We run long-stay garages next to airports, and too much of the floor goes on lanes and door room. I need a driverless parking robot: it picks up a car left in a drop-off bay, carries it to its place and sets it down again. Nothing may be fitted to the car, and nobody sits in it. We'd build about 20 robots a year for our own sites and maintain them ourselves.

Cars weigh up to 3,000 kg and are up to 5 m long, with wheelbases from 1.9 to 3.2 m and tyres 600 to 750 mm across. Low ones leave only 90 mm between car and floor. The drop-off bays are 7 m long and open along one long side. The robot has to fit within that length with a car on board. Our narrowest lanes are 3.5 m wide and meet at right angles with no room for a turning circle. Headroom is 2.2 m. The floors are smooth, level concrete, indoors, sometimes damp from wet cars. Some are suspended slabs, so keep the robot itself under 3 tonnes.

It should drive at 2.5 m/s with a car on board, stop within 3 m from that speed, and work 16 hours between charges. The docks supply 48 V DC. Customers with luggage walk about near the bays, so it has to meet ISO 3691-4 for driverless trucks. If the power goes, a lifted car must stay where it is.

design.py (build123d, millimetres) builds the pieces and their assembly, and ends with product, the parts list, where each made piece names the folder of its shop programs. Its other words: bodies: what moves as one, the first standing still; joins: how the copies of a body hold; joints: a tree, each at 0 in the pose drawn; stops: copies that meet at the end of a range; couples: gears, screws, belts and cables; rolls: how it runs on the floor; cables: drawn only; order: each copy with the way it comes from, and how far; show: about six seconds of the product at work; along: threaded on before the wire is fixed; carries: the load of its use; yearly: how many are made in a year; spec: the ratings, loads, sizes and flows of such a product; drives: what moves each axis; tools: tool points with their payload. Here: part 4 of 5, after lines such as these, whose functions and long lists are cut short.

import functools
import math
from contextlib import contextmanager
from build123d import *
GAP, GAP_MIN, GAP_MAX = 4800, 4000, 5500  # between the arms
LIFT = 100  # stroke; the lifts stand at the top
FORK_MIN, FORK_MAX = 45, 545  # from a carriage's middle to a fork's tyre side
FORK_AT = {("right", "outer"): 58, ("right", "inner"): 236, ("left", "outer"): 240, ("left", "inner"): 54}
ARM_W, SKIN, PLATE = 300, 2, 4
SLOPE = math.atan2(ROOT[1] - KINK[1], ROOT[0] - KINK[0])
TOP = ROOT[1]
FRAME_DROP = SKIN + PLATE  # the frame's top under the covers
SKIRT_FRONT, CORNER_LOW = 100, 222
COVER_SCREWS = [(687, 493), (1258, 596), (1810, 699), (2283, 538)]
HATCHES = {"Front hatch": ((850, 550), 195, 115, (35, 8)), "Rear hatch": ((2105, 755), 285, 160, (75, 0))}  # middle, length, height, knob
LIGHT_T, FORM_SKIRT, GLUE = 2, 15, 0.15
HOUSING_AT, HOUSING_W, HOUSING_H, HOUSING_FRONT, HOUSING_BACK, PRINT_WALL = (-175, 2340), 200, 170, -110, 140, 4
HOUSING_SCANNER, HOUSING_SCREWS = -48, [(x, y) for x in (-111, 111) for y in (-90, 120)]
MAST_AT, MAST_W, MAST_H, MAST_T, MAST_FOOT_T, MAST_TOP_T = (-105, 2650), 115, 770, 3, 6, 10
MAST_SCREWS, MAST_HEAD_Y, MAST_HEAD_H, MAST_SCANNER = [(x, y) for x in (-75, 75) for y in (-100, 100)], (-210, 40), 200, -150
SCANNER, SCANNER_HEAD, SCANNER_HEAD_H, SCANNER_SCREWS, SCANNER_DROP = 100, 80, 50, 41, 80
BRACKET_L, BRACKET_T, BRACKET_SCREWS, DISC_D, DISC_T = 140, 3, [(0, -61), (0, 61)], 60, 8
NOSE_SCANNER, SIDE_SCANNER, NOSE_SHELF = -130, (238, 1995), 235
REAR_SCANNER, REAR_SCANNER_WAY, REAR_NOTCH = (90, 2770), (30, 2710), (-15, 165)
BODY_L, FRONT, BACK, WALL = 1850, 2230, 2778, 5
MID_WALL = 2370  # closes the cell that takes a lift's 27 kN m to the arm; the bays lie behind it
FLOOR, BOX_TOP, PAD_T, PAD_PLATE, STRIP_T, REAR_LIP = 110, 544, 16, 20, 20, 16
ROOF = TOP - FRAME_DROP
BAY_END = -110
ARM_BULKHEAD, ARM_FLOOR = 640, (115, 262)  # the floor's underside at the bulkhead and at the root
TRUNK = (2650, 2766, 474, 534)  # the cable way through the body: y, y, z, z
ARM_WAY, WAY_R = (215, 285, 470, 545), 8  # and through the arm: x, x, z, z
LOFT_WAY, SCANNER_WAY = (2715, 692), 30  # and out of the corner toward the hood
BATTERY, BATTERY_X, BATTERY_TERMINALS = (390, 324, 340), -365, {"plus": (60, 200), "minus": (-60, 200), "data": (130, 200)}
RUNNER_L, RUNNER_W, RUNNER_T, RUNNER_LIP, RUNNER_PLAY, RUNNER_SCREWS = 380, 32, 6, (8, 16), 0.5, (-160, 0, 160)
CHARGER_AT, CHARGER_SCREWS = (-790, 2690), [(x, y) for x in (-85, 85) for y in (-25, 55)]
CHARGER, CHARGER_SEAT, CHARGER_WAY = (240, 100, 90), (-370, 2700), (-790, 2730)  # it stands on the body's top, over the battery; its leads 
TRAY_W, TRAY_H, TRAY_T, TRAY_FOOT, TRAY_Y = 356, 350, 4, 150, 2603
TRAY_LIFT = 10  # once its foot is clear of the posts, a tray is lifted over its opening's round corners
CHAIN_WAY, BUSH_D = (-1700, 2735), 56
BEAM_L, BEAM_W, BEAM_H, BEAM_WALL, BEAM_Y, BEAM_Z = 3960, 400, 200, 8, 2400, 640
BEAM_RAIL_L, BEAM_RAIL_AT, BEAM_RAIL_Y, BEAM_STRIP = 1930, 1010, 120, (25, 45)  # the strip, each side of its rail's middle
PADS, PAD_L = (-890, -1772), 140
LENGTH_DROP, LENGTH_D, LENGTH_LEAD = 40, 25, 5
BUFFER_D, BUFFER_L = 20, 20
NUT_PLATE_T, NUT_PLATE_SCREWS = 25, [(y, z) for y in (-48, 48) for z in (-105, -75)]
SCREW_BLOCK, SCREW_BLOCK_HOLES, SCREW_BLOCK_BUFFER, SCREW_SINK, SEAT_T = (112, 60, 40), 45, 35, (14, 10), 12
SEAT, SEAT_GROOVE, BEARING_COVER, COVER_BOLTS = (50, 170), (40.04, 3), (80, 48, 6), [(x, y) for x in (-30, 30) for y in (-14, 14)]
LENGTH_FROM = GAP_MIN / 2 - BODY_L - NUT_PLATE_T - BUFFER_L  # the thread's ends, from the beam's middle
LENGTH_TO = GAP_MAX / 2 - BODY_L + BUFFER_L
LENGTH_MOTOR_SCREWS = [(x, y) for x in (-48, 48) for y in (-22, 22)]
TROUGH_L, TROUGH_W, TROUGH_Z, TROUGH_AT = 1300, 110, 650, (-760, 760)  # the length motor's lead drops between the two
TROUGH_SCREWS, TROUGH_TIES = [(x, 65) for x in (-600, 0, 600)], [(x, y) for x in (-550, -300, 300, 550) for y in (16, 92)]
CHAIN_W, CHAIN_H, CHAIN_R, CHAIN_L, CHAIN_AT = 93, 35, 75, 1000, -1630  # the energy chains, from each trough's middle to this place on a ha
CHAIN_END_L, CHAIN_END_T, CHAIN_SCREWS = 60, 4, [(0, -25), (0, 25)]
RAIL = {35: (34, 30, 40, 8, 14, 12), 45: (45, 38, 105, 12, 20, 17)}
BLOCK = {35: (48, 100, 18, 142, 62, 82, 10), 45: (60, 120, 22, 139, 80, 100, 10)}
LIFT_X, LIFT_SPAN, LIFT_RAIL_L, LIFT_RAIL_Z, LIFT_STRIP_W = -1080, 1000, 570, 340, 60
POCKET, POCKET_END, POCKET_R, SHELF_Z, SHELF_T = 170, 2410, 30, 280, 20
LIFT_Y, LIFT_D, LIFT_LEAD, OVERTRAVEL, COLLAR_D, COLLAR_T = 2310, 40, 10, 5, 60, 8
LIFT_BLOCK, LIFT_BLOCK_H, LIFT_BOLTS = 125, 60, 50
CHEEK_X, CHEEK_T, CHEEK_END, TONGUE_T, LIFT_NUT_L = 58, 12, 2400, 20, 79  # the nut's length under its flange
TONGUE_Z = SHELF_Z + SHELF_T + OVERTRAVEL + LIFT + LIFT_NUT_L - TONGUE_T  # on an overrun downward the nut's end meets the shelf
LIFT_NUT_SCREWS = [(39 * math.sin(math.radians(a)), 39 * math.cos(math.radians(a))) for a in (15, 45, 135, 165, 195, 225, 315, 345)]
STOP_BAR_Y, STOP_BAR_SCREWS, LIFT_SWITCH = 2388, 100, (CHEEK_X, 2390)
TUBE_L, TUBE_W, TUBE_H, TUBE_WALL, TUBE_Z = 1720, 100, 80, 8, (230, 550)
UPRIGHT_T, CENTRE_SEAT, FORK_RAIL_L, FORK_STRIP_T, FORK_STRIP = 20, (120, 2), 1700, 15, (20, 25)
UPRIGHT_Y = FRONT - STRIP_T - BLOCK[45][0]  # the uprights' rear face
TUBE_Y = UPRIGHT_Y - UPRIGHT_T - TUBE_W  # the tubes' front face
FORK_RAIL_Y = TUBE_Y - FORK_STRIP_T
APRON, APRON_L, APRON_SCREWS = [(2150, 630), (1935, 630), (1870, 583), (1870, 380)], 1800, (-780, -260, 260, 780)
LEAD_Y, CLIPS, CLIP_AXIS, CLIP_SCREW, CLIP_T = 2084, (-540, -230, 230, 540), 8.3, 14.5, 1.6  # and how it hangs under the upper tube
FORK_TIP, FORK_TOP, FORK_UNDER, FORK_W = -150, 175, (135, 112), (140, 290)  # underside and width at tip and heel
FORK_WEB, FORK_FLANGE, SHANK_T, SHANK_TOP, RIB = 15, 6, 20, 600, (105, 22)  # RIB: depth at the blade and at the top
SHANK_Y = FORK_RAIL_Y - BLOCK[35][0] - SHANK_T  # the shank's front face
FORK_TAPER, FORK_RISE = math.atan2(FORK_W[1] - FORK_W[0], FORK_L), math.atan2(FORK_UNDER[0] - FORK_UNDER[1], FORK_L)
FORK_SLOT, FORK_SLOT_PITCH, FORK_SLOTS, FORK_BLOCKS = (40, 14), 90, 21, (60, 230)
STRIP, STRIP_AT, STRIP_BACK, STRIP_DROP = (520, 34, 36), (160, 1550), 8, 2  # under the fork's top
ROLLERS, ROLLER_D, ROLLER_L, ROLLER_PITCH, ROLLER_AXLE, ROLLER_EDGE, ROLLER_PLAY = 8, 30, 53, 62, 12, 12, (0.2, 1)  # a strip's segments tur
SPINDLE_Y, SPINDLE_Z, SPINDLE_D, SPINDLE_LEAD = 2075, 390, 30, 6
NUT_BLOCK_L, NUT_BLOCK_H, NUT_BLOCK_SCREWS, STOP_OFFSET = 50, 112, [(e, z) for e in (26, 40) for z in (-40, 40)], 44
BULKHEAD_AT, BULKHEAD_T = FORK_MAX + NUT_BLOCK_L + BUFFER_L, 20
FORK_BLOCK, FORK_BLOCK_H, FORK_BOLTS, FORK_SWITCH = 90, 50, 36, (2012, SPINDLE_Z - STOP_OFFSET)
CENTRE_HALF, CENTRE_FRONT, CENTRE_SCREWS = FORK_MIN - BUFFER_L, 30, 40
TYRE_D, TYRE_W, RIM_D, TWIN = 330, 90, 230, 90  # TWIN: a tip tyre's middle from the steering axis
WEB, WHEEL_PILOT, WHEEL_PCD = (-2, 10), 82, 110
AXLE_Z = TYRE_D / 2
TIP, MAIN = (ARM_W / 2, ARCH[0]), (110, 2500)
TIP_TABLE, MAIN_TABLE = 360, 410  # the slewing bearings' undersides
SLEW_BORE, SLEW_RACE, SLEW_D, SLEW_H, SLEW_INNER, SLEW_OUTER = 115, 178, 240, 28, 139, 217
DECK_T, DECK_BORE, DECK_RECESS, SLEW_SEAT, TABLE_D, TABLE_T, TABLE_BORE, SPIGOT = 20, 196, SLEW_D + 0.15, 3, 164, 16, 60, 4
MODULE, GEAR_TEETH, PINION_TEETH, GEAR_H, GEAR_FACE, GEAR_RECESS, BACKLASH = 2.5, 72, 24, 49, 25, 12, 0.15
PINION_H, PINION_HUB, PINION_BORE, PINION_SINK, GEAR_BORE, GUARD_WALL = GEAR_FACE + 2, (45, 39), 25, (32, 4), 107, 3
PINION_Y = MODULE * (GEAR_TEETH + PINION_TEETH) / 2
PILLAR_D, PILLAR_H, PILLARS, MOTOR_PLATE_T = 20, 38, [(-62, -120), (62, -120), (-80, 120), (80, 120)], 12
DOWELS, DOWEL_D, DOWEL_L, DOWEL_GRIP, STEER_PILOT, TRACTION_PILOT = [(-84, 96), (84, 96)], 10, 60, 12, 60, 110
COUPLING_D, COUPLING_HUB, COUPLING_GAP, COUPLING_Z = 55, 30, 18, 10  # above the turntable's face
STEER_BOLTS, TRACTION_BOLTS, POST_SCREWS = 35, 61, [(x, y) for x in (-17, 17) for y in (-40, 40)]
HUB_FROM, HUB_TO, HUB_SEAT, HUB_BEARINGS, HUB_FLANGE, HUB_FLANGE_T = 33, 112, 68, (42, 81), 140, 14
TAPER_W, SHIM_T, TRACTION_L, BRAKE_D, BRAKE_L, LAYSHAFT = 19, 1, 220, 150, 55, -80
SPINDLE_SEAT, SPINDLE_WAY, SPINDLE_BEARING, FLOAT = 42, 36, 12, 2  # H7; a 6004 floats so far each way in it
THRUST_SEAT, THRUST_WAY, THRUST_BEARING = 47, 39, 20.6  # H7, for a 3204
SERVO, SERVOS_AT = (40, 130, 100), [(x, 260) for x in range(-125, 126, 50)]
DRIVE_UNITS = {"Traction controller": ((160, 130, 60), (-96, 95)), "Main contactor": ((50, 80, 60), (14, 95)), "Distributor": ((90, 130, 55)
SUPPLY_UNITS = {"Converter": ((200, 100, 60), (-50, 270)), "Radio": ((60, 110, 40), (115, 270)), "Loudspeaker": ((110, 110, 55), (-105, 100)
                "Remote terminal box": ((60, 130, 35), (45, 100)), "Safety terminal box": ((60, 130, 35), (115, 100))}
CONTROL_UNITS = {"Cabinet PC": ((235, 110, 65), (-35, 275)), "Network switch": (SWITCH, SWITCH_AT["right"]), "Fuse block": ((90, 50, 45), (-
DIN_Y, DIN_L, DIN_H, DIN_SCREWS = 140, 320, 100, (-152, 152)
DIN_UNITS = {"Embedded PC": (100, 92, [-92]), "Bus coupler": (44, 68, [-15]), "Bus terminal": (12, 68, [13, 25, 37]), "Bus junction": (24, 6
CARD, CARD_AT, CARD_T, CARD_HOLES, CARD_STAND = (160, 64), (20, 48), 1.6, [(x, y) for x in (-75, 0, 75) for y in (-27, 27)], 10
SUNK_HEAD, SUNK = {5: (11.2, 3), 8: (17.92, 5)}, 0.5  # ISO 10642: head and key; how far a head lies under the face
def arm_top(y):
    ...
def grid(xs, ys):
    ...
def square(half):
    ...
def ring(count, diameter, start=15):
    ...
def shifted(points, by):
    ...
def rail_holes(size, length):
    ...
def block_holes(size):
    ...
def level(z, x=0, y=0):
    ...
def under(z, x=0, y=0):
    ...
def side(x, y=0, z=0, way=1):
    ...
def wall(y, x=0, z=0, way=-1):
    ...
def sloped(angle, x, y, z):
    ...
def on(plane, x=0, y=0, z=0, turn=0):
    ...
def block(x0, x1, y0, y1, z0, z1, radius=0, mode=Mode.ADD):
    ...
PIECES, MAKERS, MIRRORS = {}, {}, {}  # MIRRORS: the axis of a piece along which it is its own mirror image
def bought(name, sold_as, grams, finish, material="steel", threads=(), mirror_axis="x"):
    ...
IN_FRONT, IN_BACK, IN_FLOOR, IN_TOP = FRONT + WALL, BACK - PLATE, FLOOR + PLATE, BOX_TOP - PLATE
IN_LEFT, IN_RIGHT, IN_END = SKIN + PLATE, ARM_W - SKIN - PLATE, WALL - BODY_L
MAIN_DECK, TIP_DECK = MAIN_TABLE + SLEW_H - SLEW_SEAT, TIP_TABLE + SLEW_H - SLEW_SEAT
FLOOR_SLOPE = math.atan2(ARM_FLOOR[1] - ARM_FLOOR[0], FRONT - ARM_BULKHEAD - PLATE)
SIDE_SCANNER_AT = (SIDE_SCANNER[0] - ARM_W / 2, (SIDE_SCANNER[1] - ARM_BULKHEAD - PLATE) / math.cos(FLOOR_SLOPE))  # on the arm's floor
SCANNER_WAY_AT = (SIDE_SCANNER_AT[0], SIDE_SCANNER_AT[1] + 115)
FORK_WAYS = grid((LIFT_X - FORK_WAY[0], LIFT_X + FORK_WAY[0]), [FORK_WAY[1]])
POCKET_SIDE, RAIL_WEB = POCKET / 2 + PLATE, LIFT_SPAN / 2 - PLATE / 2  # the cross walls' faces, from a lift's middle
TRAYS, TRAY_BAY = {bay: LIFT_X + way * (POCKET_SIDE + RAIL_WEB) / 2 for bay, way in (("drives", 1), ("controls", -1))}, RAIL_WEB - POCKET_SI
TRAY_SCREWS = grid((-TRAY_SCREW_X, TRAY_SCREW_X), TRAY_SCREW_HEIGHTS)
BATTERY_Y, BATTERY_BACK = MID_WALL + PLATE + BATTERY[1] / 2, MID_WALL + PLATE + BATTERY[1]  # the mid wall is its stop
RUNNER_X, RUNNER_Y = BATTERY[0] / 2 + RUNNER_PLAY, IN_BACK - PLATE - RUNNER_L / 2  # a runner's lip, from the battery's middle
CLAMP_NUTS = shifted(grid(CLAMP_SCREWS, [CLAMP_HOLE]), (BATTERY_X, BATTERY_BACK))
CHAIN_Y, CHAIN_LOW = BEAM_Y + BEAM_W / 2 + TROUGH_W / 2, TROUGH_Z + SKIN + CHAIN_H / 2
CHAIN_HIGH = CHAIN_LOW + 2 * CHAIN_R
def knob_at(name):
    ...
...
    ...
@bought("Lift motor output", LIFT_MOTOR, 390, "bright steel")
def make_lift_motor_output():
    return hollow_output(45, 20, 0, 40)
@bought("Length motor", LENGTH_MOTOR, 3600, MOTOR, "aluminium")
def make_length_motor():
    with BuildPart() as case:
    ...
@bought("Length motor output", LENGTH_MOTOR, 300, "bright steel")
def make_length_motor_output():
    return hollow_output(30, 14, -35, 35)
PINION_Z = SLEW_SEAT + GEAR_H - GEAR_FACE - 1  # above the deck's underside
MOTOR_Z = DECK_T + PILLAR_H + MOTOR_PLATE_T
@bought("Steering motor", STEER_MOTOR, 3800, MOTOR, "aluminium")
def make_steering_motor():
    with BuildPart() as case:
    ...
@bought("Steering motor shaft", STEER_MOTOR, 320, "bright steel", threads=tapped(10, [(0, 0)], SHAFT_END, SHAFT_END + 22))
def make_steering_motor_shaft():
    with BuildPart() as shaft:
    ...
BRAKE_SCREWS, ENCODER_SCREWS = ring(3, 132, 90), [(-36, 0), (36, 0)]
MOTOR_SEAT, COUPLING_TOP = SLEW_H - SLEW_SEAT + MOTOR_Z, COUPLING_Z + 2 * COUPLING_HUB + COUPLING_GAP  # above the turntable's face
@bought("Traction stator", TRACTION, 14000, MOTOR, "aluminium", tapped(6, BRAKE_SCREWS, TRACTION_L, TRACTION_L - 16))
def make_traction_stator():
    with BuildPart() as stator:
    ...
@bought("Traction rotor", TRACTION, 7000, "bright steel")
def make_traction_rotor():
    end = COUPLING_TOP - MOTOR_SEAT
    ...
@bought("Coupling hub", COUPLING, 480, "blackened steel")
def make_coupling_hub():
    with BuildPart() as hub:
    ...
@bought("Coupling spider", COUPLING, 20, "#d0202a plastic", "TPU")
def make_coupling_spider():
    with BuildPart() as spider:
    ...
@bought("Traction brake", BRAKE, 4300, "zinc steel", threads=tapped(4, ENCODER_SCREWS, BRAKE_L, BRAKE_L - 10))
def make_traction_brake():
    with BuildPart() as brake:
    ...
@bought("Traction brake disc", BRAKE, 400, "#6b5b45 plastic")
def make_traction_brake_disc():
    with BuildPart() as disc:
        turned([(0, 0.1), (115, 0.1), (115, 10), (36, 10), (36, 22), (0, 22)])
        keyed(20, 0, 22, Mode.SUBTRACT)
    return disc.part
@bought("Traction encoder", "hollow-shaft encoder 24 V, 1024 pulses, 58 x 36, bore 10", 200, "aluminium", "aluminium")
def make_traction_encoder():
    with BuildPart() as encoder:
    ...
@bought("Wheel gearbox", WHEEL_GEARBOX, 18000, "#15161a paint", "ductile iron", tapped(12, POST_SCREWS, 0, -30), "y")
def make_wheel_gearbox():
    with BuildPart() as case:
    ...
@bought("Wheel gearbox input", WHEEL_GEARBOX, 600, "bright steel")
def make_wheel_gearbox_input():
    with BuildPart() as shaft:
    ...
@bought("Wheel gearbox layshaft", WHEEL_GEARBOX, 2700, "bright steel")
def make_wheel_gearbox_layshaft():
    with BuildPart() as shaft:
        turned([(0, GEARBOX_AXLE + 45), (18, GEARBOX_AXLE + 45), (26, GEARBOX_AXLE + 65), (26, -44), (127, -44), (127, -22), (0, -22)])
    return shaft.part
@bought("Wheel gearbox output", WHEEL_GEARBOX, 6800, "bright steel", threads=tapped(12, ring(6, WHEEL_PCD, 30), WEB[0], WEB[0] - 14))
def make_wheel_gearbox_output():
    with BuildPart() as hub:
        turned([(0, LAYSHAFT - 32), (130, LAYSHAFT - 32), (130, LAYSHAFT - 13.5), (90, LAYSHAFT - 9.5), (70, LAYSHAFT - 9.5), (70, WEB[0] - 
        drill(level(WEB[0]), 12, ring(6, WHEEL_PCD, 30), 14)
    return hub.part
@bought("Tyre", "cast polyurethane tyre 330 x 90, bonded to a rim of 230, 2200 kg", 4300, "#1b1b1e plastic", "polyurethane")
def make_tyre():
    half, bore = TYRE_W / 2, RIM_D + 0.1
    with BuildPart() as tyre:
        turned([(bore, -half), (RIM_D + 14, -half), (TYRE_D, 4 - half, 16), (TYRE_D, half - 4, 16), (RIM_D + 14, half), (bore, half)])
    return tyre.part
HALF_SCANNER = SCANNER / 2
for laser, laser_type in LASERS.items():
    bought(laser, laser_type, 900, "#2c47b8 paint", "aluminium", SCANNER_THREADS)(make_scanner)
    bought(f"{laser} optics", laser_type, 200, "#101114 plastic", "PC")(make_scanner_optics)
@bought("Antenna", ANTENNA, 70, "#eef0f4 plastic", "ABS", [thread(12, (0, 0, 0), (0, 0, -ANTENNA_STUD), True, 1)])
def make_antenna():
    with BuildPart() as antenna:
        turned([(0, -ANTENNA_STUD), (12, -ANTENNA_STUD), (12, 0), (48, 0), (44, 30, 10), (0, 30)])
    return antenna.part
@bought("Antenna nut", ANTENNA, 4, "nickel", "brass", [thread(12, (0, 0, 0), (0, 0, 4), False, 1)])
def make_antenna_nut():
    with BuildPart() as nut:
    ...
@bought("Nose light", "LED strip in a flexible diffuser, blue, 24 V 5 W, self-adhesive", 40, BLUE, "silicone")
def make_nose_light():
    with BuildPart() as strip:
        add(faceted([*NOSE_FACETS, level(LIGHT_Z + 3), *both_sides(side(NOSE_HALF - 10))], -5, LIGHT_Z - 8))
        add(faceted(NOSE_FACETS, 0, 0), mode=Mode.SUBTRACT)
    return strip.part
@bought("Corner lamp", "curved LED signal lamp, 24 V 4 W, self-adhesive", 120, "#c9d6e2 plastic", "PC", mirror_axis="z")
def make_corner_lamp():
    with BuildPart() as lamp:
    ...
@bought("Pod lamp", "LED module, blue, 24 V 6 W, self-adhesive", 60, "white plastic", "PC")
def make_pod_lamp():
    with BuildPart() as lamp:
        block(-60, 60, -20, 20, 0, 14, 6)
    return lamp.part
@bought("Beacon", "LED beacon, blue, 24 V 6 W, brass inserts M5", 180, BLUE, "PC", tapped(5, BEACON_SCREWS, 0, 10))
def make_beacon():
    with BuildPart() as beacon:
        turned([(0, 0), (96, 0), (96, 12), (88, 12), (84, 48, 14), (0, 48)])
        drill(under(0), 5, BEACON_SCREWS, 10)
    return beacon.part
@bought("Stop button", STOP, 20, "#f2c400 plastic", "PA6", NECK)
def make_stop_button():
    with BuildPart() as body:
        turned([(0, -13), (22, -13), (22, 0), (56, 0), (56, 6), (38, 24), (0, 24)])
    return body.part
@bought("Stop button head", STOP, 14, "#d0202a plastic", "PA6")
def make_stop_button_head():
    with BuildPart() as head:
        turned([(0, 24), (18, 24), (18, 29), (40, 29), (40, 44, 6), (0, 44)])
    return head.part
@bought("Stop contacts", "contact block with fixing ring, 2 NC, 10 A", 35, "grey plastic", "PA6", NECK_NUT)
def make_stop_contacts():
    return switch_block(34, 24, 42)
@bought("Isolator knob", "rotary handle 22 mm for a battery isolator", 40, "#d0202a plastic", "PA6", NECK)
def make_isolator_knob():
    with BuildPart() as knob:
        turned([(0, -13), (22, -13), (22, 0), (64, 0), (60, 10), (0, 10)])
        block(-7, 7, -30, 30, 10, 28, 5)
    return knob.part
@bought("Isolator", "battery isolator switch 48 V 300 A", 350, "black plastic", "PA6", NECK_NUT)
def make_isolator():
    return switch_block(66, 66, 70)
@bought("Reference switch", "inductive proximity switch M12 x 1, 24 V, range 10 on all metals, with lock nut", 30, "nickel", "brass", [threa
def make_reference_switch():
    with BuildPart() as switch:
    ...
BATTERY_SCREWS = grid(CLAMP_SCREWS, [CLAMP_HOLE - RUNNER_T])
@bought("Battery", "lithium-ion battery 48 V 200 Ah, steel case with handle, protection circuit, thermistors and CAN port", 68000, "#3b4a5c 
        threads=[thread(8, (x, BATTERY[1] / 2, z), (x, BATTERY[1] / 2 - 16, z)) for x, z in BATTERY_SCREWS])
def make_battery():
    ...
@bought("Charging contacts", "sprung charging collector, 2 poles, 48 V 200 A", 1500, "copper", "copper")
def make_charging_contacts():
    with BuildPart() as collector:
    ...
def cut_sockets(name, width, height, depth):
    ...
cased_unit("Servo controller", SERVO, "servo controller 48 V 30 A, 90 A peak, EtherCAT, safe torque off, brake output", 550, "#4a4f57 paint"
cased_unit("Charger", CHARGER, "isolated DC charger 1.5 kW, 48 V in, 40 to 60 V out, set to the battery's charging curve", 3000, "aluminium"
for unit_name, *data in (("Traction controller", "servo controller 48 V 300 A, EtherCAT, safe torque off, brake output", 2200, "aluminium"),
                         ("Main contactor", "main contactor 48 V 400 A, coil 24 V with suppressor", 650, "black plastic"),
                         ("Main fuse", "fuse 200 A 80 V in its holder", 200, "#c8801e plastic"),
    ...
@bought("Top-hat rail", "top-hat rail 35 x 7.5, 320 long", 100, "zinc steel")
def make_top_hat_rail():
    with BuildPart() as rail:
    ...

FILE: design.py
def rail_unit(name, sold_as, grams, finish):
    width, depth, _ = DIN_UNITS[name]

    @bought(name, sold_as, grams, finish, "PC")
    def make_rail_unit():
        half = width / 2 - 0.1
        with BuildPart() as unit:
            block(-half, half, -DIN_H / 2, DIN_H / 2, 3, depth)
            block(-half, half, -15, 15, 3, 7.5, mode=Mode.SUBTRACT)  # the foot that clips round the rail
            block(-half, half, -17.5, 17.5, 6.5, 7.5, mode=Mode.SUBTRACT)
            with Locations((0, DIN_H / 2, 15 + depth / 3)), GridLocations(8, 1, max(int(width // 10), 1), 1):
                Box(3, 4, depth / 2, mode=Mode.SUBTRACT)  # vents
            cut_sockets(name, width, DIN_H, depth)
        return unit.part


rail_unit("Embedded PC", "embedded PC 1.1 GHz, 24 V 12 W, with rail clip", 580, "#e4e4de plastic")
rail_unit("Bus coupler", "EtherCAT coupler 24 V, with rail clip", 105, "#e4e4de plastic")
rail_unit("Bus terminal", "digital terminal, 16 channels, 24 V, ribbon plug, with rail clip", 50, "#e4e4de plastic")
rail_unit("Bus junction", "EtherCAT junction, 2 ports, 24 V, with rail clip", 65, "#e4e4de plastic")
rail_unit("Safety controller", "safety controller 24 V, PL e, 12 safe inputs, 8 safe outputs, link for a remote module, with rail clip", 400, "#f2c400 plastic")


# ================================================================ putting it together: every copy's place, body, joins and step
PLACES, BODIES, JOINS, ORDER, JOINTS, COUPLES, STOPS, DRIVES, TOOLS, CABLES, ROLLING = {}, {"beam": []}, [], [], [], [], [], [], [], [], []
NOW = {"way": 1, "x": 0, "body": "beam", "steps": ORDER}
UP, DOWN, OUT, IN, REAR, AHEAD = (0, 0, 1), (0, 0, -1), (1, 0, 0), (-1, 0, 0), (0, 1, 0), (0, -1, 0)
SIDES = {"right": 1, "left": -1}


@contextmanager
def meanwhile(**changes):
    before = dict(NOW)
    NOW.update(changes)
    yield
    NOW.update(before)


def seen_from(x, way=1):
    """Places count from this x; way = -1 mirrors them."""
    return meanwhile(x=NOW["x"] + NOW["way"] * x, way=NOW["way"] * way)


def moving(body):
    return meanwhile(body=body)


def heading(v):
    return [round(c, 6) for c in (NOW["way"] * Vector(v).X, Vector(v).Y, Vector(v).Z)]


def spot(p):
    return [round(c, 4) for c in (NOW["x"] + NOW["way"] * Vector(p).X, Vector(p).Y, Vector(p).Z)]

def copy(name, plane, body=None):
    x, z = (Vector(NOW["way"] * v.X, v.Y, v.Z) * (-1 if NOW["way"] < 0 and MIRRORS[name] == axis else 1) for v, axis in ((plane.x_dir, "x"), (plane.z_dir, "z")))
    PLACES.setdefault(name, []).append(Plane(spot(plane.origin), x, z).location)
    BODIES.setdefault(body or NOW["body"], []).append(f"{name}-{len(PLACES[name])}")
    return f"{name}-{len(PLACES[name])}"


def fit(names, way=None, travel=300):
    """A step of the order; the way is a direction, or a list of moves."""
    move = {} if way is None else {"path": [heading(m) for m in way]} if isinstance(way, list) else {"from": heading(way), "travel": travel}
    NOW["steps"].append({"put": list(names), **move})
    return names


def put(name, plane, way=None, travel=300, **joins):
    """Fits one copy; weld=, glue=, press=, snap= or clamp= name what it is joined to."""
    new, = fit([copy(name, plane)], way, travel)
    JOINS.extend([new, other, kind] for kind, others in joins.items() for other in ([others] if isinstance(others, str) else others))
    return new


def screws(name, plane, points, z=0, travel=None):
    length = int(name.rpartition("x")[2]) if "x" in name else 14
    return fit([copy(name, on(plane, x, y, z)) for x, y in points], plane.z_dir, travel or length + 20)


@contextmanager
def bench(name, way, travel=300):
    """Builds a group aside, then fits it."""
    name, steps = f"{name} {sum(map(len, PLACES.values()))}", []
    with meanwhile(steps=steps):
        yield
    NOW["steps"].append({"group": name, "steps": steps})
    fit([f"@{name}"], way, travel)


def turned_over(plane, z=0):
    return Plane(on(plane, z=z).origin, -plane.x_dir, -plane.z_dir)


def joint(name, kind, carrier, at, axis, reach=None):
    JOINTS.append({"name": name, "type": kind, "on": carrier, "moves": name, "at": spot(at), "axis": heading(axis), **({"range": reach} if reach else {})})


def rings(name, plane, shaft_body, housing_body, way, travel=100):
    return fit([copy(f"{name} inner ring", plane, shaft_body), copy(f"{name} outer ring", plane, housing_body)], way, travel)


def press(*pairs):
    JOINS.extend([a, b, "press"] for a, b in pairs)


def key_on(*pairs):
    press(*pairs)


def nutted(name, plane, way, travel, nuts, weld):
    """A plate with its weld nuts: for each size, the side of the plate and the places."""
    with bench(name.lower(), way, travel):
        plate = put(name, plane)
        for d, back, points in nuts:
            for x, y in points:
                seat = on(plane, x, y, back) if back > 0 else turned_over(on(plane, x, y), back)
                put(f"Weld nut M{d}", seat, seat.z_dir, 30, weld=plate)
    JOINS.extend([plate, other, "weld"] for other in weld)
    return plate


def line_way(plate, face, panel, *hole, out=60, onward=()):
    """Snaps a grommet into a plate; onward is the rest of its way, out through an opening."""
    put(grommet(panel, *hole), face, [face.z_dir * out, *onward], snap=plate)


def middle_and_size(x0, x1, y0, y1):
    return ((x0 + x1) / 2, (y0 + y1) / 2), (x1 - x0, y1 - y0)


def mount_rail(name, size, length, plane, screw):
    put(name, plane, plane.z_dir, 100)
    screws(screw, plane, rail_holes(size, length), RAIL[size][1] - RAIL[size][5])


def mount_block(plane, screw):
    """A size 45 block, pressed against its seat's milled shoulder and tightened there, before it meets its rail."""
    height, _, flange = BLOCK[45][:3]
    put("Guide block 45", plane, -plane.z_dir, 100)
    screws(screw, turned_over(plane, height - flange), block_holes(45))


def buffers(plane, points):
    return fit([copy("Buffer", on(plane, x, y)) for x, y in points], plane.z_dir, 35)


# ---------------------------------------------------------------- beam
LENGTH_Z = BEAM_Z - LENGTH_DROP
TELESCOPE = [(GAP_MIN - GAP) / 2, (GAP_MAX - GAP) / 2]


def chain_end(plane):
    put("Energy chain end", plane, plane.z_dir, 60)
    screws(button(6, 12), plane, CHAIN_SCREWS, CHAIN_END_T)


def mount_screw_block(name, x, facing, way):
    """Bolts a block into its seat's groove, and gives one of its buffers."""
    face = side(x, BEAM_Y, LENGTH_Z, facing)
    with bench(name.lower(), way):
        put(name, face)
        stop, _ = buffers(face, grid((-SCREW_BLOCK_BUFFER, SCREW_BLOCK_BUFFER), [0]))
    screws(cap(8, 60), under(BEAM_Z - SEAT_T - SCREW_BLOCK[1] + SCREW_SINK[1], x - facing * SCREW_BLOCK[2] / 2, BEAM_Y), grid([0], (-SCREW_BLOCK_HOLES, SCREW_BLOCK_HOLES)))
    return stop


def build_beam():
    beam = put("Beam", level(BEAM_Z + BEAM_H / 2, 0, BEAM_Y))
    for way in SIDES.values():
        with seen_from(0, way):
            put("Beam cap", side((BEAM_L + PLATE) / 2, BEAM_Y, BEAM_Z + BEAM_H / 2), OUT, weld=beam)
            for y, turn in ((BEAM_RAIL_Y, 0), (-BEAM_RAIL_Y, 180)):
                put("Beam rail strip", on(under(BEAM_Z - STRIP_T, BEAM_RAIL_AT, BEAM_Y + y), turn=turn), DOWN, weld=beam)
            for x in (LENGTH_FROM - SCREW_BLOCK[2] / 2, LENGTH_TO + SCREW_BLOCK[2] / 2):
                put("Screw block seat", under(BEAM_Z, x, BEAM_Y), DOWN, weld=beam)
    for x, y in grid((-BEAM_RAIL_AT, BEAM_RAIL_AT), (-BEAM_RAIL_Y, BEAM_RAIL_Y)):
        mount_rail("Beam rail", 45, BEAM_RAIL_L, under(BEAM_Z - STRIP_T, x, BEAM_Y + y), cap(12, 40))
    for x in TROUGH_AT:
        nutted("Cable trough", level(TROUGH_Z, x, BEAM_Y + BEAM_W / 2), REAR, 300, [(6, 0, CHAIN_NUTS)], [])
        screws(button(5, 8), wall(BEAM_Y + BEAM_W / 2 + SKIN, x, TROUGH_Z, 1), TROUGH_SCREWS)
        with seen_from(x, math.copysign(1, x)):
            chain_end(level(TROUGH_Z + SKIN, 0, CHAIN_Y))
    motor, output = fit([copy("Length motor", level(LENGTH_Z, 0, BEAM_Y)), copy("Length motor output", side(0, BEAM_Y, LENGTH_Z), "length screws")], DOWN)
    screws(cap(5, 16), under(BEAM_Z - 8, 0, BEAM_Y), LENGTH_MOTOR_SCREWS)
    joint("length screws", "hinge", "beam", (0, BEAM_Y, LENGTH_Z), OUT)
    for hand, way in SIDES.items():
        with seen_from(0, way):
            half, axis = f"{hand} half", side(0, BEAM_Y, LENGTH_Z)
            stops = [mount_screw_block("Screw block", LENGTH_FROM, 1, DOWN)]
            with bench("length screw", [(130, 0, 0), (0, 0, -300)]), moving(half):
                face = side(GAP / 2 - BODY_L - NUT_PLATE_T, BEAM_Y, LENGTH_Z, -1)
                screw, nut = fit([copy(f"{hand.title()} length screw", on(axis, z=LENGTH_FROM), "length screws"), copy(f"{hand.title()} length nut", face)])
                plate = put("Nut plate", on(axis, z=GAP / 2 - BODY_L - NUT_PLATE_T / 2), OUT, 600)
                screws(cap(6, 25), face, LENGTH_NUT_SCREWS, 10)
                floating, _ = rings("Spindle bearing", on(axis, z=LENGTH_FROM - FLOAT - SPINDLE_BEARING), "length screws", "beam", IN, 120)
            stops.append(mount_screw_block("Length thrust block", LENGTH_TO, -1, [(0, 0, -4), (100, 0, 0), (0, 0, -200)]))
            end = on(axis, z=LENGTH_TO + SCREW_BLOCK[2])
            fixed, _ = rings("Length thrust bearing", on(end, z=-THRUST_BEARING), "length screws", "beam", OUT)
            with moving("length screws"):
                put("Lock nut GUK20", end, OUT, 100)
            put("Bearing cover", on(end, z=BEARING_COVER[2] / 2), OUT, 100)
            screws(cap(6, 16), end, COVER_BOLTS, BEARING_COVER[2])
            press((floating, screw), (fixed, screw))
            key_on((screw, output))
            joint(half, "slide", "beam", (GAP / 2 - BODY_L, BEAM_Y, LENGTH_Z), OUT, TELESCOPE)
            STOPS.extend({"joint": half, "at": at, "between": [plate, stop]} for at, stop in zip(TELESCOPE, stops))
            if way > 0:
                COUPLES.append({"follows": "length screws", "drive": half, "ratio": -360 / LENGTH_LEAD, "between": [screw, nut], "unit": True})
                DRIVES.append({"joint": half, "by": [motor, output], "rated": 4000, "peak": 12000, "speed": 83, "brake": True})
            else:
                COUPLES.append({"follows": half, "drive": "length screws", "ratio": -LENGTH_LEAD / 360, "between": [nut, screw], "unit": True})


# ---------------------------------------------------------------- frame
ARM_UNDER = sloped(FLOOR_SLOPE, ARM_W / 2, ARM_BULKHEAD + PLATE, ARM_FLOOR[0])
LIFT_RAILS = [Plane((LIFT_X + way * LIFT_SPAN / 2, FRONT - STRIP_T, LIFT_RAIL_Z), (0, 0, -way), AHEAD) for way in (-1, 1)]  # shoulders outward
BY_THE_BAY, BY_THE_LID = [(0, 0, -100), (0, 500, 0)], [(0, -150, 0), (0, 0, 600)]

def weld_frame(hand):
    floor = nutted("Body floor", level(FLOOR + PLATE / 2), None, 0, [(8, -PLATE / 2, CLAMP_NUTS)], [])
    front = put("Front wall", wall(FRONT + WALL / 2), AHEAD, weld=floor)
    shelf = put("Lift shelf", level(SHELF_Z + SHELF_T / 2, LIFT_X, LIFT_Y), UP, weld=front)
    webs = [put("Cross wall", side(LIFT_X + way * (POCKET + PLATE) / 2), UP, 500, weld=[floor, front, shelf]) for way in (-1, 1)]
    webs += [put("Diaphragm", side(LIFT_X + way * LIFT_SPAN / 2), UP, 500, weld=[floor, front]) for way in (-1, 1)]
    bay = put("Cross wall", side(BAY_END - PLATE / 2), UP, 500, weld=[floor, front])
    end = nutted("End wall", side(WALL / 2 - BODY_L), IN, 300, [(8, WALL / 2, shifted(NUT_PLATE_SCREWS, (BEAM_Y, LENGTH_Z)))], [floor, front])
    between = wall(MID_WALL + PLATE / 2)
    mids = [put("End mid wall", between, UP, 500, weld=[floor, end, webs[2]]), put("Battery mid wall", between, UP, 500, weld=[floor, bay, webs[3]])]
    for k, way in enumerate((-1, 1)):
        with seen_from(LIFT_X, way):
            mids.append(put("Lift mid wall", between, UP, 500, weld=[floor, *webs[k::2]]))
    bearers = [put("Pad bearer", side(x), UP, 500, weld=[floor, mid]) for x, mid in zip(PADS, (mids[3], mids[0]))]
    for x, walls in zip(TRAYS.values(), ((webs[1], webs[3]), (webs[2], webs[0]))):
        for way, web in zip((-1, 1), walls):
            with seen_from(x, way):
                put("Tray post", wall(TRAY_Y - TRAY_T - WALL / 2, z=IN_FLOOR), UP, 500, weld=web)
    deck = put("Main deck" if hand == "right" else "Main deck left", level(MAIN_DECK, *MAIN), OUT, 500, weld=[bay, front])
    top = nutted("Body top", level(BOX_TOP - PLATE / 2), UP, 300, [(6, -PLATE / 2, grid((LIFT_X - STOP_BAR_SCREWS, LIFT_X + STOP_BAR_SCREWS), [STOP_BAR_Y]))], [front, end, bay, *webs, *mids, *bearers])
    rear = put("Rear wall", wall(BACK - PLATE / 2), REAR, weld=[floor, top, end, deck, bay, *webs])
    inner = put("Arm inner plate", side(SKIN + PLATE / 2), UP, 900, weld=[front, deck, top, rear])
    put("Deck gusset", side(SKIN + PLATE / 2), DOWN, 400, weld=[inner, deck])
    root = put("Root bulkhead", wall(FRONT + WALL / 2), UP, 700, weld=[inner, deck])
    bulkhead = put("Arm bulkhead", wall(ARM_BULKHEAD + PLATE / 2), OUT, 400, weld=inner)
    across = [nutted("Arm floor", on(ARM_UNDER, z=PLATE / 2), OUT, 400, [(6, PLATE / 2, shifted(BRACKET_SCREWS, SIDE_SCANNER_AT))], [inner, root, bulkhead]),
              put("Arm top", on(sloped(SLOPE, ARM_W / 2, ARM_BULKHEAD + PLATE, arm_top(ARM_BULKHEAD + PLATE) - FRAME_DROP), z=-PLATE / 2), OUT, 400, weld=[inner, root]),
              put("Tip deck", level(TIP_DECK, *TIP), OUT, 400, weld=[inner, bulkhead]),
              nutted("Nose shelf", level(NOSE_SHELF + PLATE / 2, ARM_W / 2), OUT, 400, [(6, PLATE / 2, shifted(BRACKET_SCREWS, (0, NOSE_SCANNER)))], [inner])]
    outer = nutted("Arm outer plate", side(IN_RIGHT + PLATE / 2), OUT, 300, [(8, -PLATE / 2, COVER_SCREWS), (6, -PLATE / 2, map(knob_at, HATCHES))], [*across, root, bulkhead, deck])
    put("Corner band", level((CORNER_LOW + MAIN_DECK + DECK_T) / 2), DOWN, weld=[outer, rear, deck])
    if hand == "left":
        nutted("Roof", level(ROOF + PLATE / 2), UP, 300, [(8, -PLATE / 2, shifted(MAST_SCREWS, MAST_AT))], [rear, inner, outer, root])
    else:
        put("Roof", level(ROOF + PLATE / 2), UP, weld=[rear, inner, outer, root])
    nutted("Rear scanner shelf", level(NOSE_SHELF + PLATE / 2, *REAR_SCANNER), DOWN, 300, [(6, PLATE / 2, BRACKET_SCREWS)], [rear])
    put("Chain driver", level(CHAIN_HIGH + (CHAIN_H + WALL) / 2, CHAIN_AT, CHAIN_Y), AHEAD, weld=rear)
    chain_end(on(under(CHAIN_HIGH + CHAIN_H / 2, CHAIN_AT, CHAIN_Y), turn=180))
    for x in PADS:
        put("Guide pad", level(BOX_TOP, x, BEAM_Y), UP, weld=top)
    for plane in LIFT_RAILS:
        put("Lift rail strip", plane, AHEAD, weld=front)
    line_way(deck, level(MAIN_DECK + DECK_T, *REAR_SCANNER_WAY), DECK_T, SCANNER_WAY, onward=[(60, 0, 0), *BY_THE_LID])
    line_way(top, level(BOX_TOP, *CHAIN_WAY), PLATE, BUSH_D)
    line_way(top, level(BOX_TOP, *CHARGER_WAY), PLATE, BUSH_D)
    line_way(inner, side(IN_LEFT, *LOFT_WAY), PLATE, BUSH_D, onward=BY_THE_LID)
    line_way(across[0], turned_over(on(ARM_UNDER, *SCANNER_WAY_AT)), PLATE, SCANNER_WAY)
    for at, mid in zip(FORK_WAYS, mids[2:]):
        line_way(front, wall(FRONT, *at), WALL, BUSH_D)
        line_way(mid, wall(MID_WALL + PLATE, *at, 1), PLATE, BUSH_D, onward=BY_THE_BAY)
    at, size = middle_and_size(*TRUNK)
    faces = [(LIFT_X - POCKET_SIDE, -1), (LIFT_X + POCKET_SIDE, 1), (LIFT_X - RAIL_WEB, 1), (LIFT_X + RAIL_WEB + PLATE, 1), (BAY_END - PLATE, -1)]
    for plate, (x, way) in zip([*webs, bay], faces):
        line_way(plate, side(x, *at, way), PLATE, *size, onward=BY_THE_BAY)
    line_way(inner, side(IN_LEFT, *at), PLATE, *size, onward=BY_THE_LID)
    at, size = middle_and_size(*ARM_WAY)
    line_way(root, wall(IN_FRONT, *at, 1), WALL, *size, out=20, onward=[(-100, 200, 0), (0, 0, 600)])
    line_way(bulkhead, wall(ARM_BULKHEAD, *at), PLATE, *size)
    return across[2], deck


# ---------------------------------------------------------------- wheels
def wheel(plane, way=None):
    with bench("wheel", way or plane.z_dir, 300):
        rim = put("Rim", plane)
        tyre = put("Tyre", plane, plane.z_dir, 150, glue=rim)
    screws(cap(12, 25), plane, ring(6, WHEEL_PCD, 30), WEB[1])
    return tyre


def turntable(name, at, z):
    """The slewing bearing with its flange and gear, bolted under a deck."""
    base, half = level(z, *at), NOW["body"]
    with bench("turntable", DOWN, 500), moving(name):
        fit([copy("Slewing inner ring", base), copy("Slewing outer ring", base, half)])
        put("Turntable", base, DOWN, 100)
        screws(cap(8, 30), turned_over(base, -TABLE_T), ring(12, SLEW_INNER))
        gear = put("Ring gear", on(base, z=SLEW_H), UP, 100)
        screws(cap(8, 50), base, GEAR_SCREWS, SLEW_H + GEAR_H - GEAR_RECESS)
    screws(cap(8, 35), turned_over(base, SLEW_SINK), ring(12, SLEW_OUTER))
    joint(name, "hinge", half, base.origin, UP, [-180, 180])
    return base, gear


def steering_drive(name, base, gear, plate, deck_plate):
    deck, half, spinning = on(base, z=SLEW_H - SLEW_SEAT), NOW["body"], f"{name} pinion"
    dowels = fit([copy("Dowel", on(deck, x, y, DECK_T - DOWEL_GRIP)) for x, y in DOWELS], UP, 500)
    fit([copy("Pillar", on(deck, x, y, DECK_T)) for x, y in PILLARS], UP, 500)
    with bench("steering drive", UP, 500):
        lid = put(plate, on(deck, z=MOTOR_Z - MOTOR_PLATE_T / 2))
        put("Gear guard", on(deck, z=MOTOR_Z - MOTOR_PLATE_T), DOWN, 100, glue=lid)
        seat = on(deck, 0, PINION_Y, MOTOR_Z)
        motor, shaft = fit([copy("Steering motor", seat), copy("Steering motor shaft", on(seat, turn=180 / PINION_TEETH), spinning)], UP, 100)
        screws(cap(6, 20), seat, square(STEER_BOLTS), 10)
        with moving(spinning):
            pinion = put("Pinion", on(deck, 0, PINION_Y, PINION_Z, 180 / PINION_TEETH), DOWN, 100)
            sink = turned_over(on(deck, 0, PINION_Y), PINION_Z + PINION_SINK[1])
            put("Shaft washer", sink, DOWN, 50)
            screws(button(10, 20), sink, [(0, 0)], 2.5)
    screws(cap(8, 65), deck, PILLARS, MOTOR_Z)
    press(*((dowel, deck_plate) for dowel in dowels))
    joint(spinning, "hinge", half, seat.origin, UP)
    COUPLES.append({"follows": spinning, "drive": name, "ratio": -GEAR_TEETH / PINION_TEETH, "between": [pinion, gear]})
    DRIVES.append({"joint": name, "by": [motor, shaft], "rated": 210, "peak": 600, "speed": 90})


def tip_wheels(hand, deck):
    steering = f"{hand} tip steering"
    base, gear = turntable(steering, TIP, TIP_TABLE)
    with moving(steering):
        with bench("king post", DOWN, 500):
            post = put("King post", side(*TIP, AXLE_Z))
            axle = put("Axle", side(*TIP, AXLE_Z), OUT, 200, press=post)
        screws(cap(12, 45), base, POST_SCREWS, SPIGOT)
    for which, way in (("outer", 1), ("inner", -1)):
        name, plane = f"{hand} {which} tip wheel", side(*TIP, AXLE_Z, way)
        with moving(name):
            with bench("hub", plane.z_dir, 300):
                hub = put("Hub", plane)
                pairs = [rings("Hub bearing", turned_over(plane, HUB_BEARINGS[0] + TAPER_W), steering, name, -plane.z_dir)]
                put("Hub seal", on(plane, z=HUB_FROM), -plane.z_dir, 50, press=hub)
            with moving(steering):
                put("Hub spacer", on(plane, z=HUB_BEARINGS[0] + TAPER_W), plane.z_dir, 100)
                put("Hub shim", on(plane, z=HUB_BEARINGS[1] - SHIM_T), plane.z_dir, 100)
            pairs.append(rings("Hub bearing", on(plane, z=HUB_BEARINGS[1]), steering, name, plane.z_dir))
            press(*((outer, hub) for _, outer in pairs), *((inner, axle) for inner, _ in pairs))
            with moving(steering):
                put("Lock nut GUK35", on(plane, z=AXLE_THREAD), plane.z_dir, 100)
            put("Hub cap", on(plane, z=HUB_TO), plane.z_dir, 100, press=hub)
            ROLLING.append([name, wheel(on(plane, z=TWIN))])
        joint(name, "hinge", steering, plane.origin, (NOW["way"], 0, 0))
    steering_drive(steering, base, gear, "Tip motor plate", deck)


def main_wheel(hand, deck):
    steering, name, between, spinning = (f"{hand} {body}" for body in ("main steering", "main wheel", "layshaft", "traction rotor"))
    base, gear = turntable(steering, MAIN, MAIN_TABLE)
    top, plane = on(base, z=-TABLE_T), side(*MAIN, AXLE_Z)
    with bench("wheel drive", DOWN, 500), moving(name):
        _, shaft_in, layshaft, output = fit([copy("Wheel gearbox", top, steering), copy("Wheel gearbox input", top, spinning), copy("Wheel gearbox layshaft", on(top, LAYSHAFT), between), copy("Wheel gearbox output", plane)])
        ROLLING.append([name, wheel(plane)])
        with moving(spinning):
            lower_hub = put("Coupling hub", on(base, z=COUPLING_Z), UP, 100)
            put("Coupling spider", on(base, z=COUPLING_Z + COUPLING_HUB), UP, 100)
    with moving(steering):
        screws(cap(12, 45), base, POST_SCREWS, SPIGOT)
    steering_drive(steering, base, gear, "Main motor plate", deck)
    seat = on(base, z=MOTOR_SEAT)
    with bench("traction motor", UP, 500):
        stator, rotor = fit([copy("Traction stator", seat), copy("Traction rotor", seat, spinning)])
        upper_hub, = fit([copy("Coupling hub", turned_over(base, COUPLING_TOP), spinning)], DOWN, 100)
    screws(cap(8, 25), seat, square(TRACTION_BOLTS), 14)
    _, disc = fit([copy("Traction brake", on(seat, z=TRACTION_L)), copy("Traction brake disc", on(seat, z=TRACTION_L), spinning)], UP)
    screws(cap(6, 65), seat, BRAKE_SCREWS, TRACTION_L + BRAKE_L)
    put("Traction encoder", on(seat, z=TRACTION_L + BRAKE_L), UP)
    screws(cap(4, 10), seat, ENCODER_SCREWS, TRACTION_L + BRAKE_L + 2)
    key_on((upper_hub, rotor), (lower_hub, shaft_in), (disc, rotor))
    joint(name, "hinge", steering, plane.origin, (NOW["way"], 0, 0))
    joint(spinning, "hinge", steering, seat.origin, UP)
    joint(between, "hinge", steering, on(top, LAYSHAFT).origin, UP)
    COUPLES.append({"follows": between, "drive": name, "ratio": 5 * NOW["way"], "between": [layshaft, output], "unit": True})
    COUPLES.append({"follows": spinning, "drive": between, "ratio": -4, "between": [shaft_in, layshaft], "unit": True})
    DRIVES.append({"joint": name, "by": [stator, rotor], "rated": 230, "peak": 600, "speed": 1050, "brake": True, "with": steering})


# ---------------------------------------------------------------- lift and forks
def tyre_strip(plane, rollers):
    """Its rollers run up the tread as the forks close."""
    fork, axis = NOW["body"], Plane(plane.location * ROLLER_AXIS.location)
    put("Tyre strip", plane, plane.z_dir)
    screws(sunk(8, 16), plane, grid(STRIP_SCREWS, [0]), STRIP_BACK - SUNK, 60)
    names = [f"{rollers} {k + 1}" for k in range(ROLLERS)]
    fit([copy("Tyre roller", on(axis, z=z), name) for name, z in zip(names, ROLLER_PLACES)], plane.z_dir, 60)
    put("Roller axle", axis, AHEAD, STRIP[0] + 20)
    screws("Set screw M5x10", Plane(axis.origin, REAR, DOWN), grid(AXLE_SCREWS, [0]), ROLLER_AXLE / 2 + 10)
    for name, z in zip(names, ROLLER_PLACES):
        joint(name, "hinge", fork, on(axis, z=z).origin, REAR)


def build_fork():
    shank = put("Fork shank", wall(SHANK_Y + SHANK_T / 2))
    inner = put("Fork inner web", side(FORK_WEB / 2, SHANK_Y), AHEAD, weld=shank)
    top = put("Fork flange", level(FORK_TOP - FORK_FLANGE / 2, 0, SHANK_Y), OUT, 400, weld=[inner, shank])
    bottom = put("Fork flange", on(sloped(-FORK_RISE, 0, SHANK_Y - 0.1, FORK_UNDER[1]), z=FORK_FLANGE / 2), OUT, 400, weld=[inner, shank])
    slant = Plane((FORK_W[1] - FORK_WEB, SHANK_Y, 0), (math.sin(FORK_TAPER), math.cos(FORK_TAPER), 0), (math.cos(FORK_TAPER), -math.sin(FORK_TAPER), 0))
    put("Fork outer web", on(slant, z=FORK_WEB / 2), OUT, weld=[top, bottom, shank])
    put("Fork tip", level(FORK_UNDER[0], FORK_W[0] / 2, FORK_TIP - 0.1), AHEAD, glue=top)
    for which, y in zip(("front", "rear"), STRIP_AT):
        tyre_strip(side(0, y, STRIP_Z, -1), f"{NOW['body']} {which} roller")
    return top


def fork_slide(hand, which, lift, centre_stop):
    name, spinning, at = f"{hand} {which} fork", f"{hand} {which} spindle", FORK_AT[hand, which]
    axis = side(0, SPINDLE_Y, SPINDLE_Z)
    face = turned_over(axis, BULKHEAD_AT)
    end_stop, = buffers(face, [(0, STOP_OFFSET)])
    put("Reference switch", side(SPINDLE_END, *FORK_SWITCH), OUT, 100)
    with bench("spindle", [(BUFFER_L, 0, 0), (0, -300, 0)]), moving(name):
        seat = on(axis, z=at + NUT_BLOCK_L)
        spindle, nut = fit([copy("Fork spindle", axis, spinning), copy("Fork nut", seat)])
        carrier = put("Nut block", seat, IN, 400)
        screws(cap(6, 25), seat, ring(4, 50, 45), 12)
        floating, _ = rings("Spindle bearing", on(axis, z=CENTRE_HALF - FLOAT - SPINDLE_BEARING), spinning, lift, IN)
    inner, _ = rings("Fork thrust bearing", on(axis, z=SPINDLE_END), spinning, lift, OUT)
    with moving(spinning):
        put("Lock nut GUK20", on(axis, z=SPINDLE_END + THRUST_BEARING), OUT, 100)
    put("Fork thrust block", turned_over(axis, SPINDLE_END), OUT)
    flange = on(axis, z=SPINDLE_END + FORK_BLOCK_H)
    motor, output = fit([copy("Fork motor", flange), copy("Fork motor output", flange, spinning)], OUT)
    screws(cap(8, 80), flange, square(FORK_BOLTS), 10)
    press((floating, spindle), (inner, spindle))
    key_on((output, spindle))
    with seen_from(at), moving(name):
        seats = [wall(FORK_RAIL_Y, x, z) for x, z in grid(FORK_BLOCKS, TUBE_Z)]
        fit([copy("Guide block 35", seat) for seat in seats], OUT, 1000)
        with bench("fork", AHEAD):
            blade = build_fork()
        for seat in seats:  # from the front, with the blocks on their rails
            screws(cap(10, 35), seat, block_holes(35), BLOCK[35][0] + SHANK_T)
        screws(cap(8, 35), wall(SHANK_Y, z=SPINDLE_Z), NUT_BLOCK_SCREWS)
        TOOLS.append({"on": blade, "at": spot((0, 870, FORK_TOP)), "payload_kg": 750})
    reach = [FORK_MIN - at, FORK_MAX - at]
    joint(name, "slide", lift, (at, SPINDLE_Y, SPINDLE_Z), OUT, reach)
    joint(spinning, "hinge", lift, axis.origin, OUT)
    STOPS.extend({"joint": name, "at": end, "between": [carrier, stop]} for end, stop in zip(reach, (centre_stop, end_stop)))
    COUPLES.append({"follows": spinning, "drive": name, "ratio": -360 / SPINDLE_LEAD, "between": [spindle, nut], "unit": True})
    DRIVES.append({"joint": name, "by": [motor, output], "rated": 6600, "peak": 12000, "speed": 37, "brake": True})


def build_carriage(hand, lift):
    middle = TUBE_Y + TUBE_W / 2
    centre = put("Centre upright", wall(UPRIGHT_Y, z=SPINDLE_Z))
    tubes = [put(name, level(z, 0, middle), AHEAD, weld=centre) for name, z in zip(("Lower carriage tube", "Upper carriage tube"), TUBE_Z)]
    tongue = put("Tongue", level(TONGUE_Z + TONGUE_T / 2, 0, LIFT_Y), REAR, weld=centre)
    for way in (1, -1):
        cheek = put("Tongue cheek", side(way * CHEEK_X), REAR, weld=[centre, tongue])
        put("Spindle bulkhead", side(way * (BULKHEAD_AT + BULKHEAD_T / 2)), AHEAD, weld=tubes)
        put("Carriage upright", Plane((way * LIFT_SPAN / 2, UPRIGHT_Y - UPRIGHT_T, SPINDLE_Z), (0, 0, way), REAR), REAR, weld=tubes)
    rails = [on(wall(FORK_RAIL_Y, z=z), turn=180) for z in TUBE_Z]  # each stands on its shoulder
    for plane, tube in zip(rails, tubes):
        put("Fork rail strip", plane, AHEAD, weld=tube)
    clips = [Plane((x, LEAD_Y, TUBE_Z[1] - TUBE_H / 2), AHEAD, DOWN) for x in CLIPS]
    fit([copy("Cable clip", seat) for seat in clips], DOWN, 30)
    fit([copy(button(5, 10), on(seat, CLIP_SCREW, 0, CLIP_T)) for seat in clips], DOWN, 30)
    for plane, z in zip(rails, TUBE_Z):
        mount_rail("Fork rail", 35, FORK_RAIL_L, plane, cap(8, 30))
        for way in (1, -1):
            mount_block(Plane((way * LIFT_SPAN / 2, FRONT - STRIP_T, z), UP, AHEAD), cap(10, 40))
    with bench("centre block", AHEAD):
        put("Centre block", side(0, SPINDLE_Y, SPINDLE_Z))
        stops = [buffers(side(way * CENTRE_HALF, SPINDLE_Y, SPINDLE_Z, way), [(0, STOP_OFFSET)])[0] for way in (1, -1)]
    screws(cap(8, 100), wall(SPINDLE_Y - CENTRE_FRONT, z=SPINDLE_Z), grid([0], (-CENTRE_SCREWS, CENTRE_SCREWS)))
    for which, way, stop in zip(("outer", "inner"), (1, -1), stops):
        with seen_from(0, way):
            fork_slide(hand, which, lift, stop)
    return cheek


def build_lift(hand):
    lift, spinning, half = f"{hand} lift", f"{hand} lift screw", NOW["body"]
    for plane in LIFT_RAILS:
        mount_rail("Lift rail", 45, LIFT_RAIL_L, plane, cap(12, 40))
    with seen_from(LIFT_X):
        shelf = level(SHELF_Z, 0, LIFT_Y)
        _, low_stop = buffers(on(shelf, z=SHELF_T), grid((CHEEK_X, -CHEEK_X), [0]))
        put("Reference switch", under(SHELF_Z, *LIFT_SWITCH), DOWN)
        with moving(lift):
            with bench("carriage", UP, 900):
                cheek = build_carriage(hand, lift)
            seat = level(TONGUE_Z + TONGUE_T, 0, LIFT_Y)
            screw, nut = fit([copy("Lift screw", shelf, spinning), copy("Lift nut", seat)], UP, 700)
            screws(cap(8, 30), seat, LIFT_NUT_SCREWS, LIFT_FLANGE)
        with moving(spinning):  # on an overrun the nut meets this collar, before the blocks reach their rails' ends
            put("Stop collar", on(shelf, z=LIFT_THREAD), UP, 400)
            put("Lock nut GUK30", on(shelf, z=LIFT_THREAD + COLLAR_T), UP, 400)
        inner, _ = rings("Lift thrust bearing", on(shelf, z=-30.2), spinning, half, DOWN, 300)
        with moving(spinning):
            put("Lock nut GUK30", turned_over(shelf, -30.2), DOWN)
        put("Lift thrust block", shelf, DOWN)
        flange = turned_over(shelf, -LIFT_BLOCK_H)
        motor, output = fit([copy("Lift motor", flange), copy("Lift motor output", flange, spinning)], DOWN)
        screws(cap(10, 90), flange, square(LIFT_BOLTS), 12)
        press((inner, screw))
        key_on((output, screw))
        with bench("stop bar", UP, 400):
            put("Stop bar", level(BOX_TOP + CHEEK_T / 2, 0, STOP_BAR_Y))
            high_stop, _ = buffers(under(BOX_TOP, 0, STOP_BAR_Y), grid((CHEEK_X, -CHEEK_X), [0]))
        screws(button(6, 25), level(BOX_TOP + CHEEK_T, 0, STOP_BAR_Y), grid((-STOP_BAR_SCREWS, STOP_BAR_SCREWS), [0]))
        with moving(lift):
            posts = grid(APRON_SCREWS, [TUBE_Y + TUBE_W / 2])
            fit([copy("Pillar", level(TUBE_Z[1] + TUBE_H / 2, *p)) for p in posts], UP)
            put("Carriage cover", level(0), UP, 600)
            screws(button(8, 50), level(APRON[0][1]), posts)
        joint(lift, "slide", half, seat.origin, UP, [-LIFT, 0])
        joint(spinning, "hinge", half, shelf.origin, UP)
    # The controllers end each travel short of the buffers, and touch them only when homing, at a tenth of the rated current
    STOPS.extend({"joint": lift, "at": at, "between": [cheek, stop]} for at, stop in ((-LIFT, low_stop), (0, high_stop)))
    COUPLES.append({"follows": spinning, "drive": lift, "ratio": -360 / LIFT_LEAD, "between": [screw, nut], "unit": True})
    DRIVES.append({"joint": lift, "by": [motor, output], "rated": 32000, "peak": 60000, "speed": 25, "brake": True})


# ---------------------------------------------------------------- supply and controls
TRAY_FACE = wall(TRAY_Y, z=IN_FLOOR, way=1)


@contextmanager
def equipment_tray(name, bay, units):
    """Both halves take their trays the same way round."""
    with seen_from(TRAYS[bay], NOW["way"]):
        with bench("tray", [(0, TRAY_FOOT, 0), (0, 0, TRAY_LIFT), (0, 550, 0)]):
            put(name, TRAY_FACE)
            for unit, (size, at) in units:
                put(unit, on(TRAY_FACE, *at), REAR)
                screws(cap(4, 8), TRAY_FACE, ears(size, at), 3)
            yield
        screws(cap(5, 10), TRAY_FACE, TRAY_SCREWS)


def build_electrics(hand):
    for way in (1, -1):
        runner = on(level(IN_FLOOR, BATTERY_X + way * RUNNER_X, RUNNER_Y), turn=-90 * way)
        put("Battery runner", runner, [(-20 * way, 0, 20), (0, 700, 0)])
        screws(sunk(5, 10), runner, grid(RUNNER_SCREWS, [-RUNNER_W / 2]), RUNNER_T - SUNK)
    put("Battery", level(IN_FLOOR + RUNNER_T, BATTERY_X, BATTERY_Y), REAR, 700)  # 170 N draws it out, onto a pallet truck set to the sill
    put("Battery clamp", level(IN_FLOOR, BATTERY_X, BATTERY_BACK), REAR)
    screws(cap(8, 16), wall(BATTERY_BACK + PLATE, BATTERY_X, IN_FLOOR + RUNNER_T, 1), BATTERY_SCREWS)
    screws(cap(8, 16), level(IN_FLOOR + PLATE), CLAMP_NUTS)
    put("Charging contacts", under(FLOOR, *CHARGER_AT), DOWN)
    screws(cap(4, 16), under(FLOOR, *CHARGER_AT), CHARGER_SCREWS, 12)
    put("Charger", level(BOX_TOP, *CHARGER_SEAT), [(0, 0, 60), (0, 400, 0)])  # over the sill of the loft's opening
    screws(cap(4, 8), level(BOX_TOP), ears(CHARGER, CHARGER_SEAT), 3)
    with equipment_tray("Drive tray", "drives", [*DRIVE_UNITS.items(), *(("Servo controller", (SERVO, at)) for at in SERVOS_AT[:6 if hand == "right" else 5])]):
        pass
    if hand == "left":
        with equipment_tray("Supply tray", "controls", SUPPLY_UNITS.items()):
            return
    with equipment_tray("Control tray", "controls", CONTROL_UNITS.items()):
        rail = put("Top-hat rail", on(TRAY_FACE, 0, DIN_Y), REAR)
        for x, name in sorted(((x, name) for name, (_, _, places) in DIN_UNITS.items() for x in places), reverse=True):
            put(name, on(TRAY_FACE, x, DIN_Y), OUT, 400, clamp=rail)
        screws(cap(4, 8), TRAY_FACE, grid(DIN_SCREWS, [DIN_Y]), 1)
        card = on(TRAY_FACE, *CARD_AT)
        fit([copy("Card standoff", on(card, *p)) for p in CARD_HOLES], REAR, 50)
        put("Interface card", on(card, z=CARD_STAND), REAR)
        screws(cap(3, 6), card, CARD_HOLES, CARD_STAND + CARD_T)


# ---------------------------------------------------------------- scanners and covers
NOSE_PIVOT = under(NOSE_SHELF - SCANNER_DROP, ARM_W / 2, NOSE_SCANNER)
REAR_PIVOT = on(under(NOSE_SHELF - SCANNER_DROP, *REAR_SCANNER), turn=180)
SIDE_BRACKET = turned_over(on(ARM_UNDER, *SIDE_SCANNER_AT), -SCANNER_DROP)
SIDE_PIVOT = Plane(SIDE_BRACKET.origin, IN, DOWN)
HOUSING, MAST = level(TOP, *HOUSING_AT), level(TOP, *MAST_AT)
HOUSING_EYE = on(HOUSING, 0, HOUSING_SCANNER, HOUSING_H - PRINT_WALL - HALF_SCANNER)
MAST_EYE = on(MAST, 0, MAST_SCANNER, MAST_H + MAST_HEAD_H - PRINT_WALL - HALF_SCANNER)
POD_PLACE = on(ARM_SLOPE, z=GLUE)
POD_STOP_PLACE = Plane(POD_PLACE.location * POD_STOP_SEAT.location)
POD_LAMP = on(ARM_SLOPE, 0, 165)


def scanner(name, plane):
    fit([copy(name, plane), copy(f"{name} optics", plane)], DOWN)


def hung_scanner(bracket, pivot):
    with bench("low scanner", bracket.z_dir):
        put("Scanner bracket", bracket)
        scanner("Safety scanner", pivot)
        for way in (1, -1):
            face = side(pivot.origin.X + way * (HALF_SCANNER + BRACKET_T), pivot.origin.Y, pivot.origin.Z, way)
            put("Clamp disc", face, face.z_dir, 50)
            screws(cap(8, 20), face, [(0, 0)], DISC_T)
    screws(button(6, 12), bracket, BRACKET_SCREWS, BRACKET_T - SCANNER_DROP)


def housed_scanner(plane):
    scanner("Scanner", plane)
    screws(button(4, 12), plane, square(SCANNER_SCREWS), HALF_SCANNER + PRINT_WALL)


def stop_button(plane, panel):
    fit([copy("Stop button", plane), copy("Stop button head", plane)], plane.z_dir, 60)
    put("Stop contacts", on(plane, z=-panel), -plane.z_dir, 150)
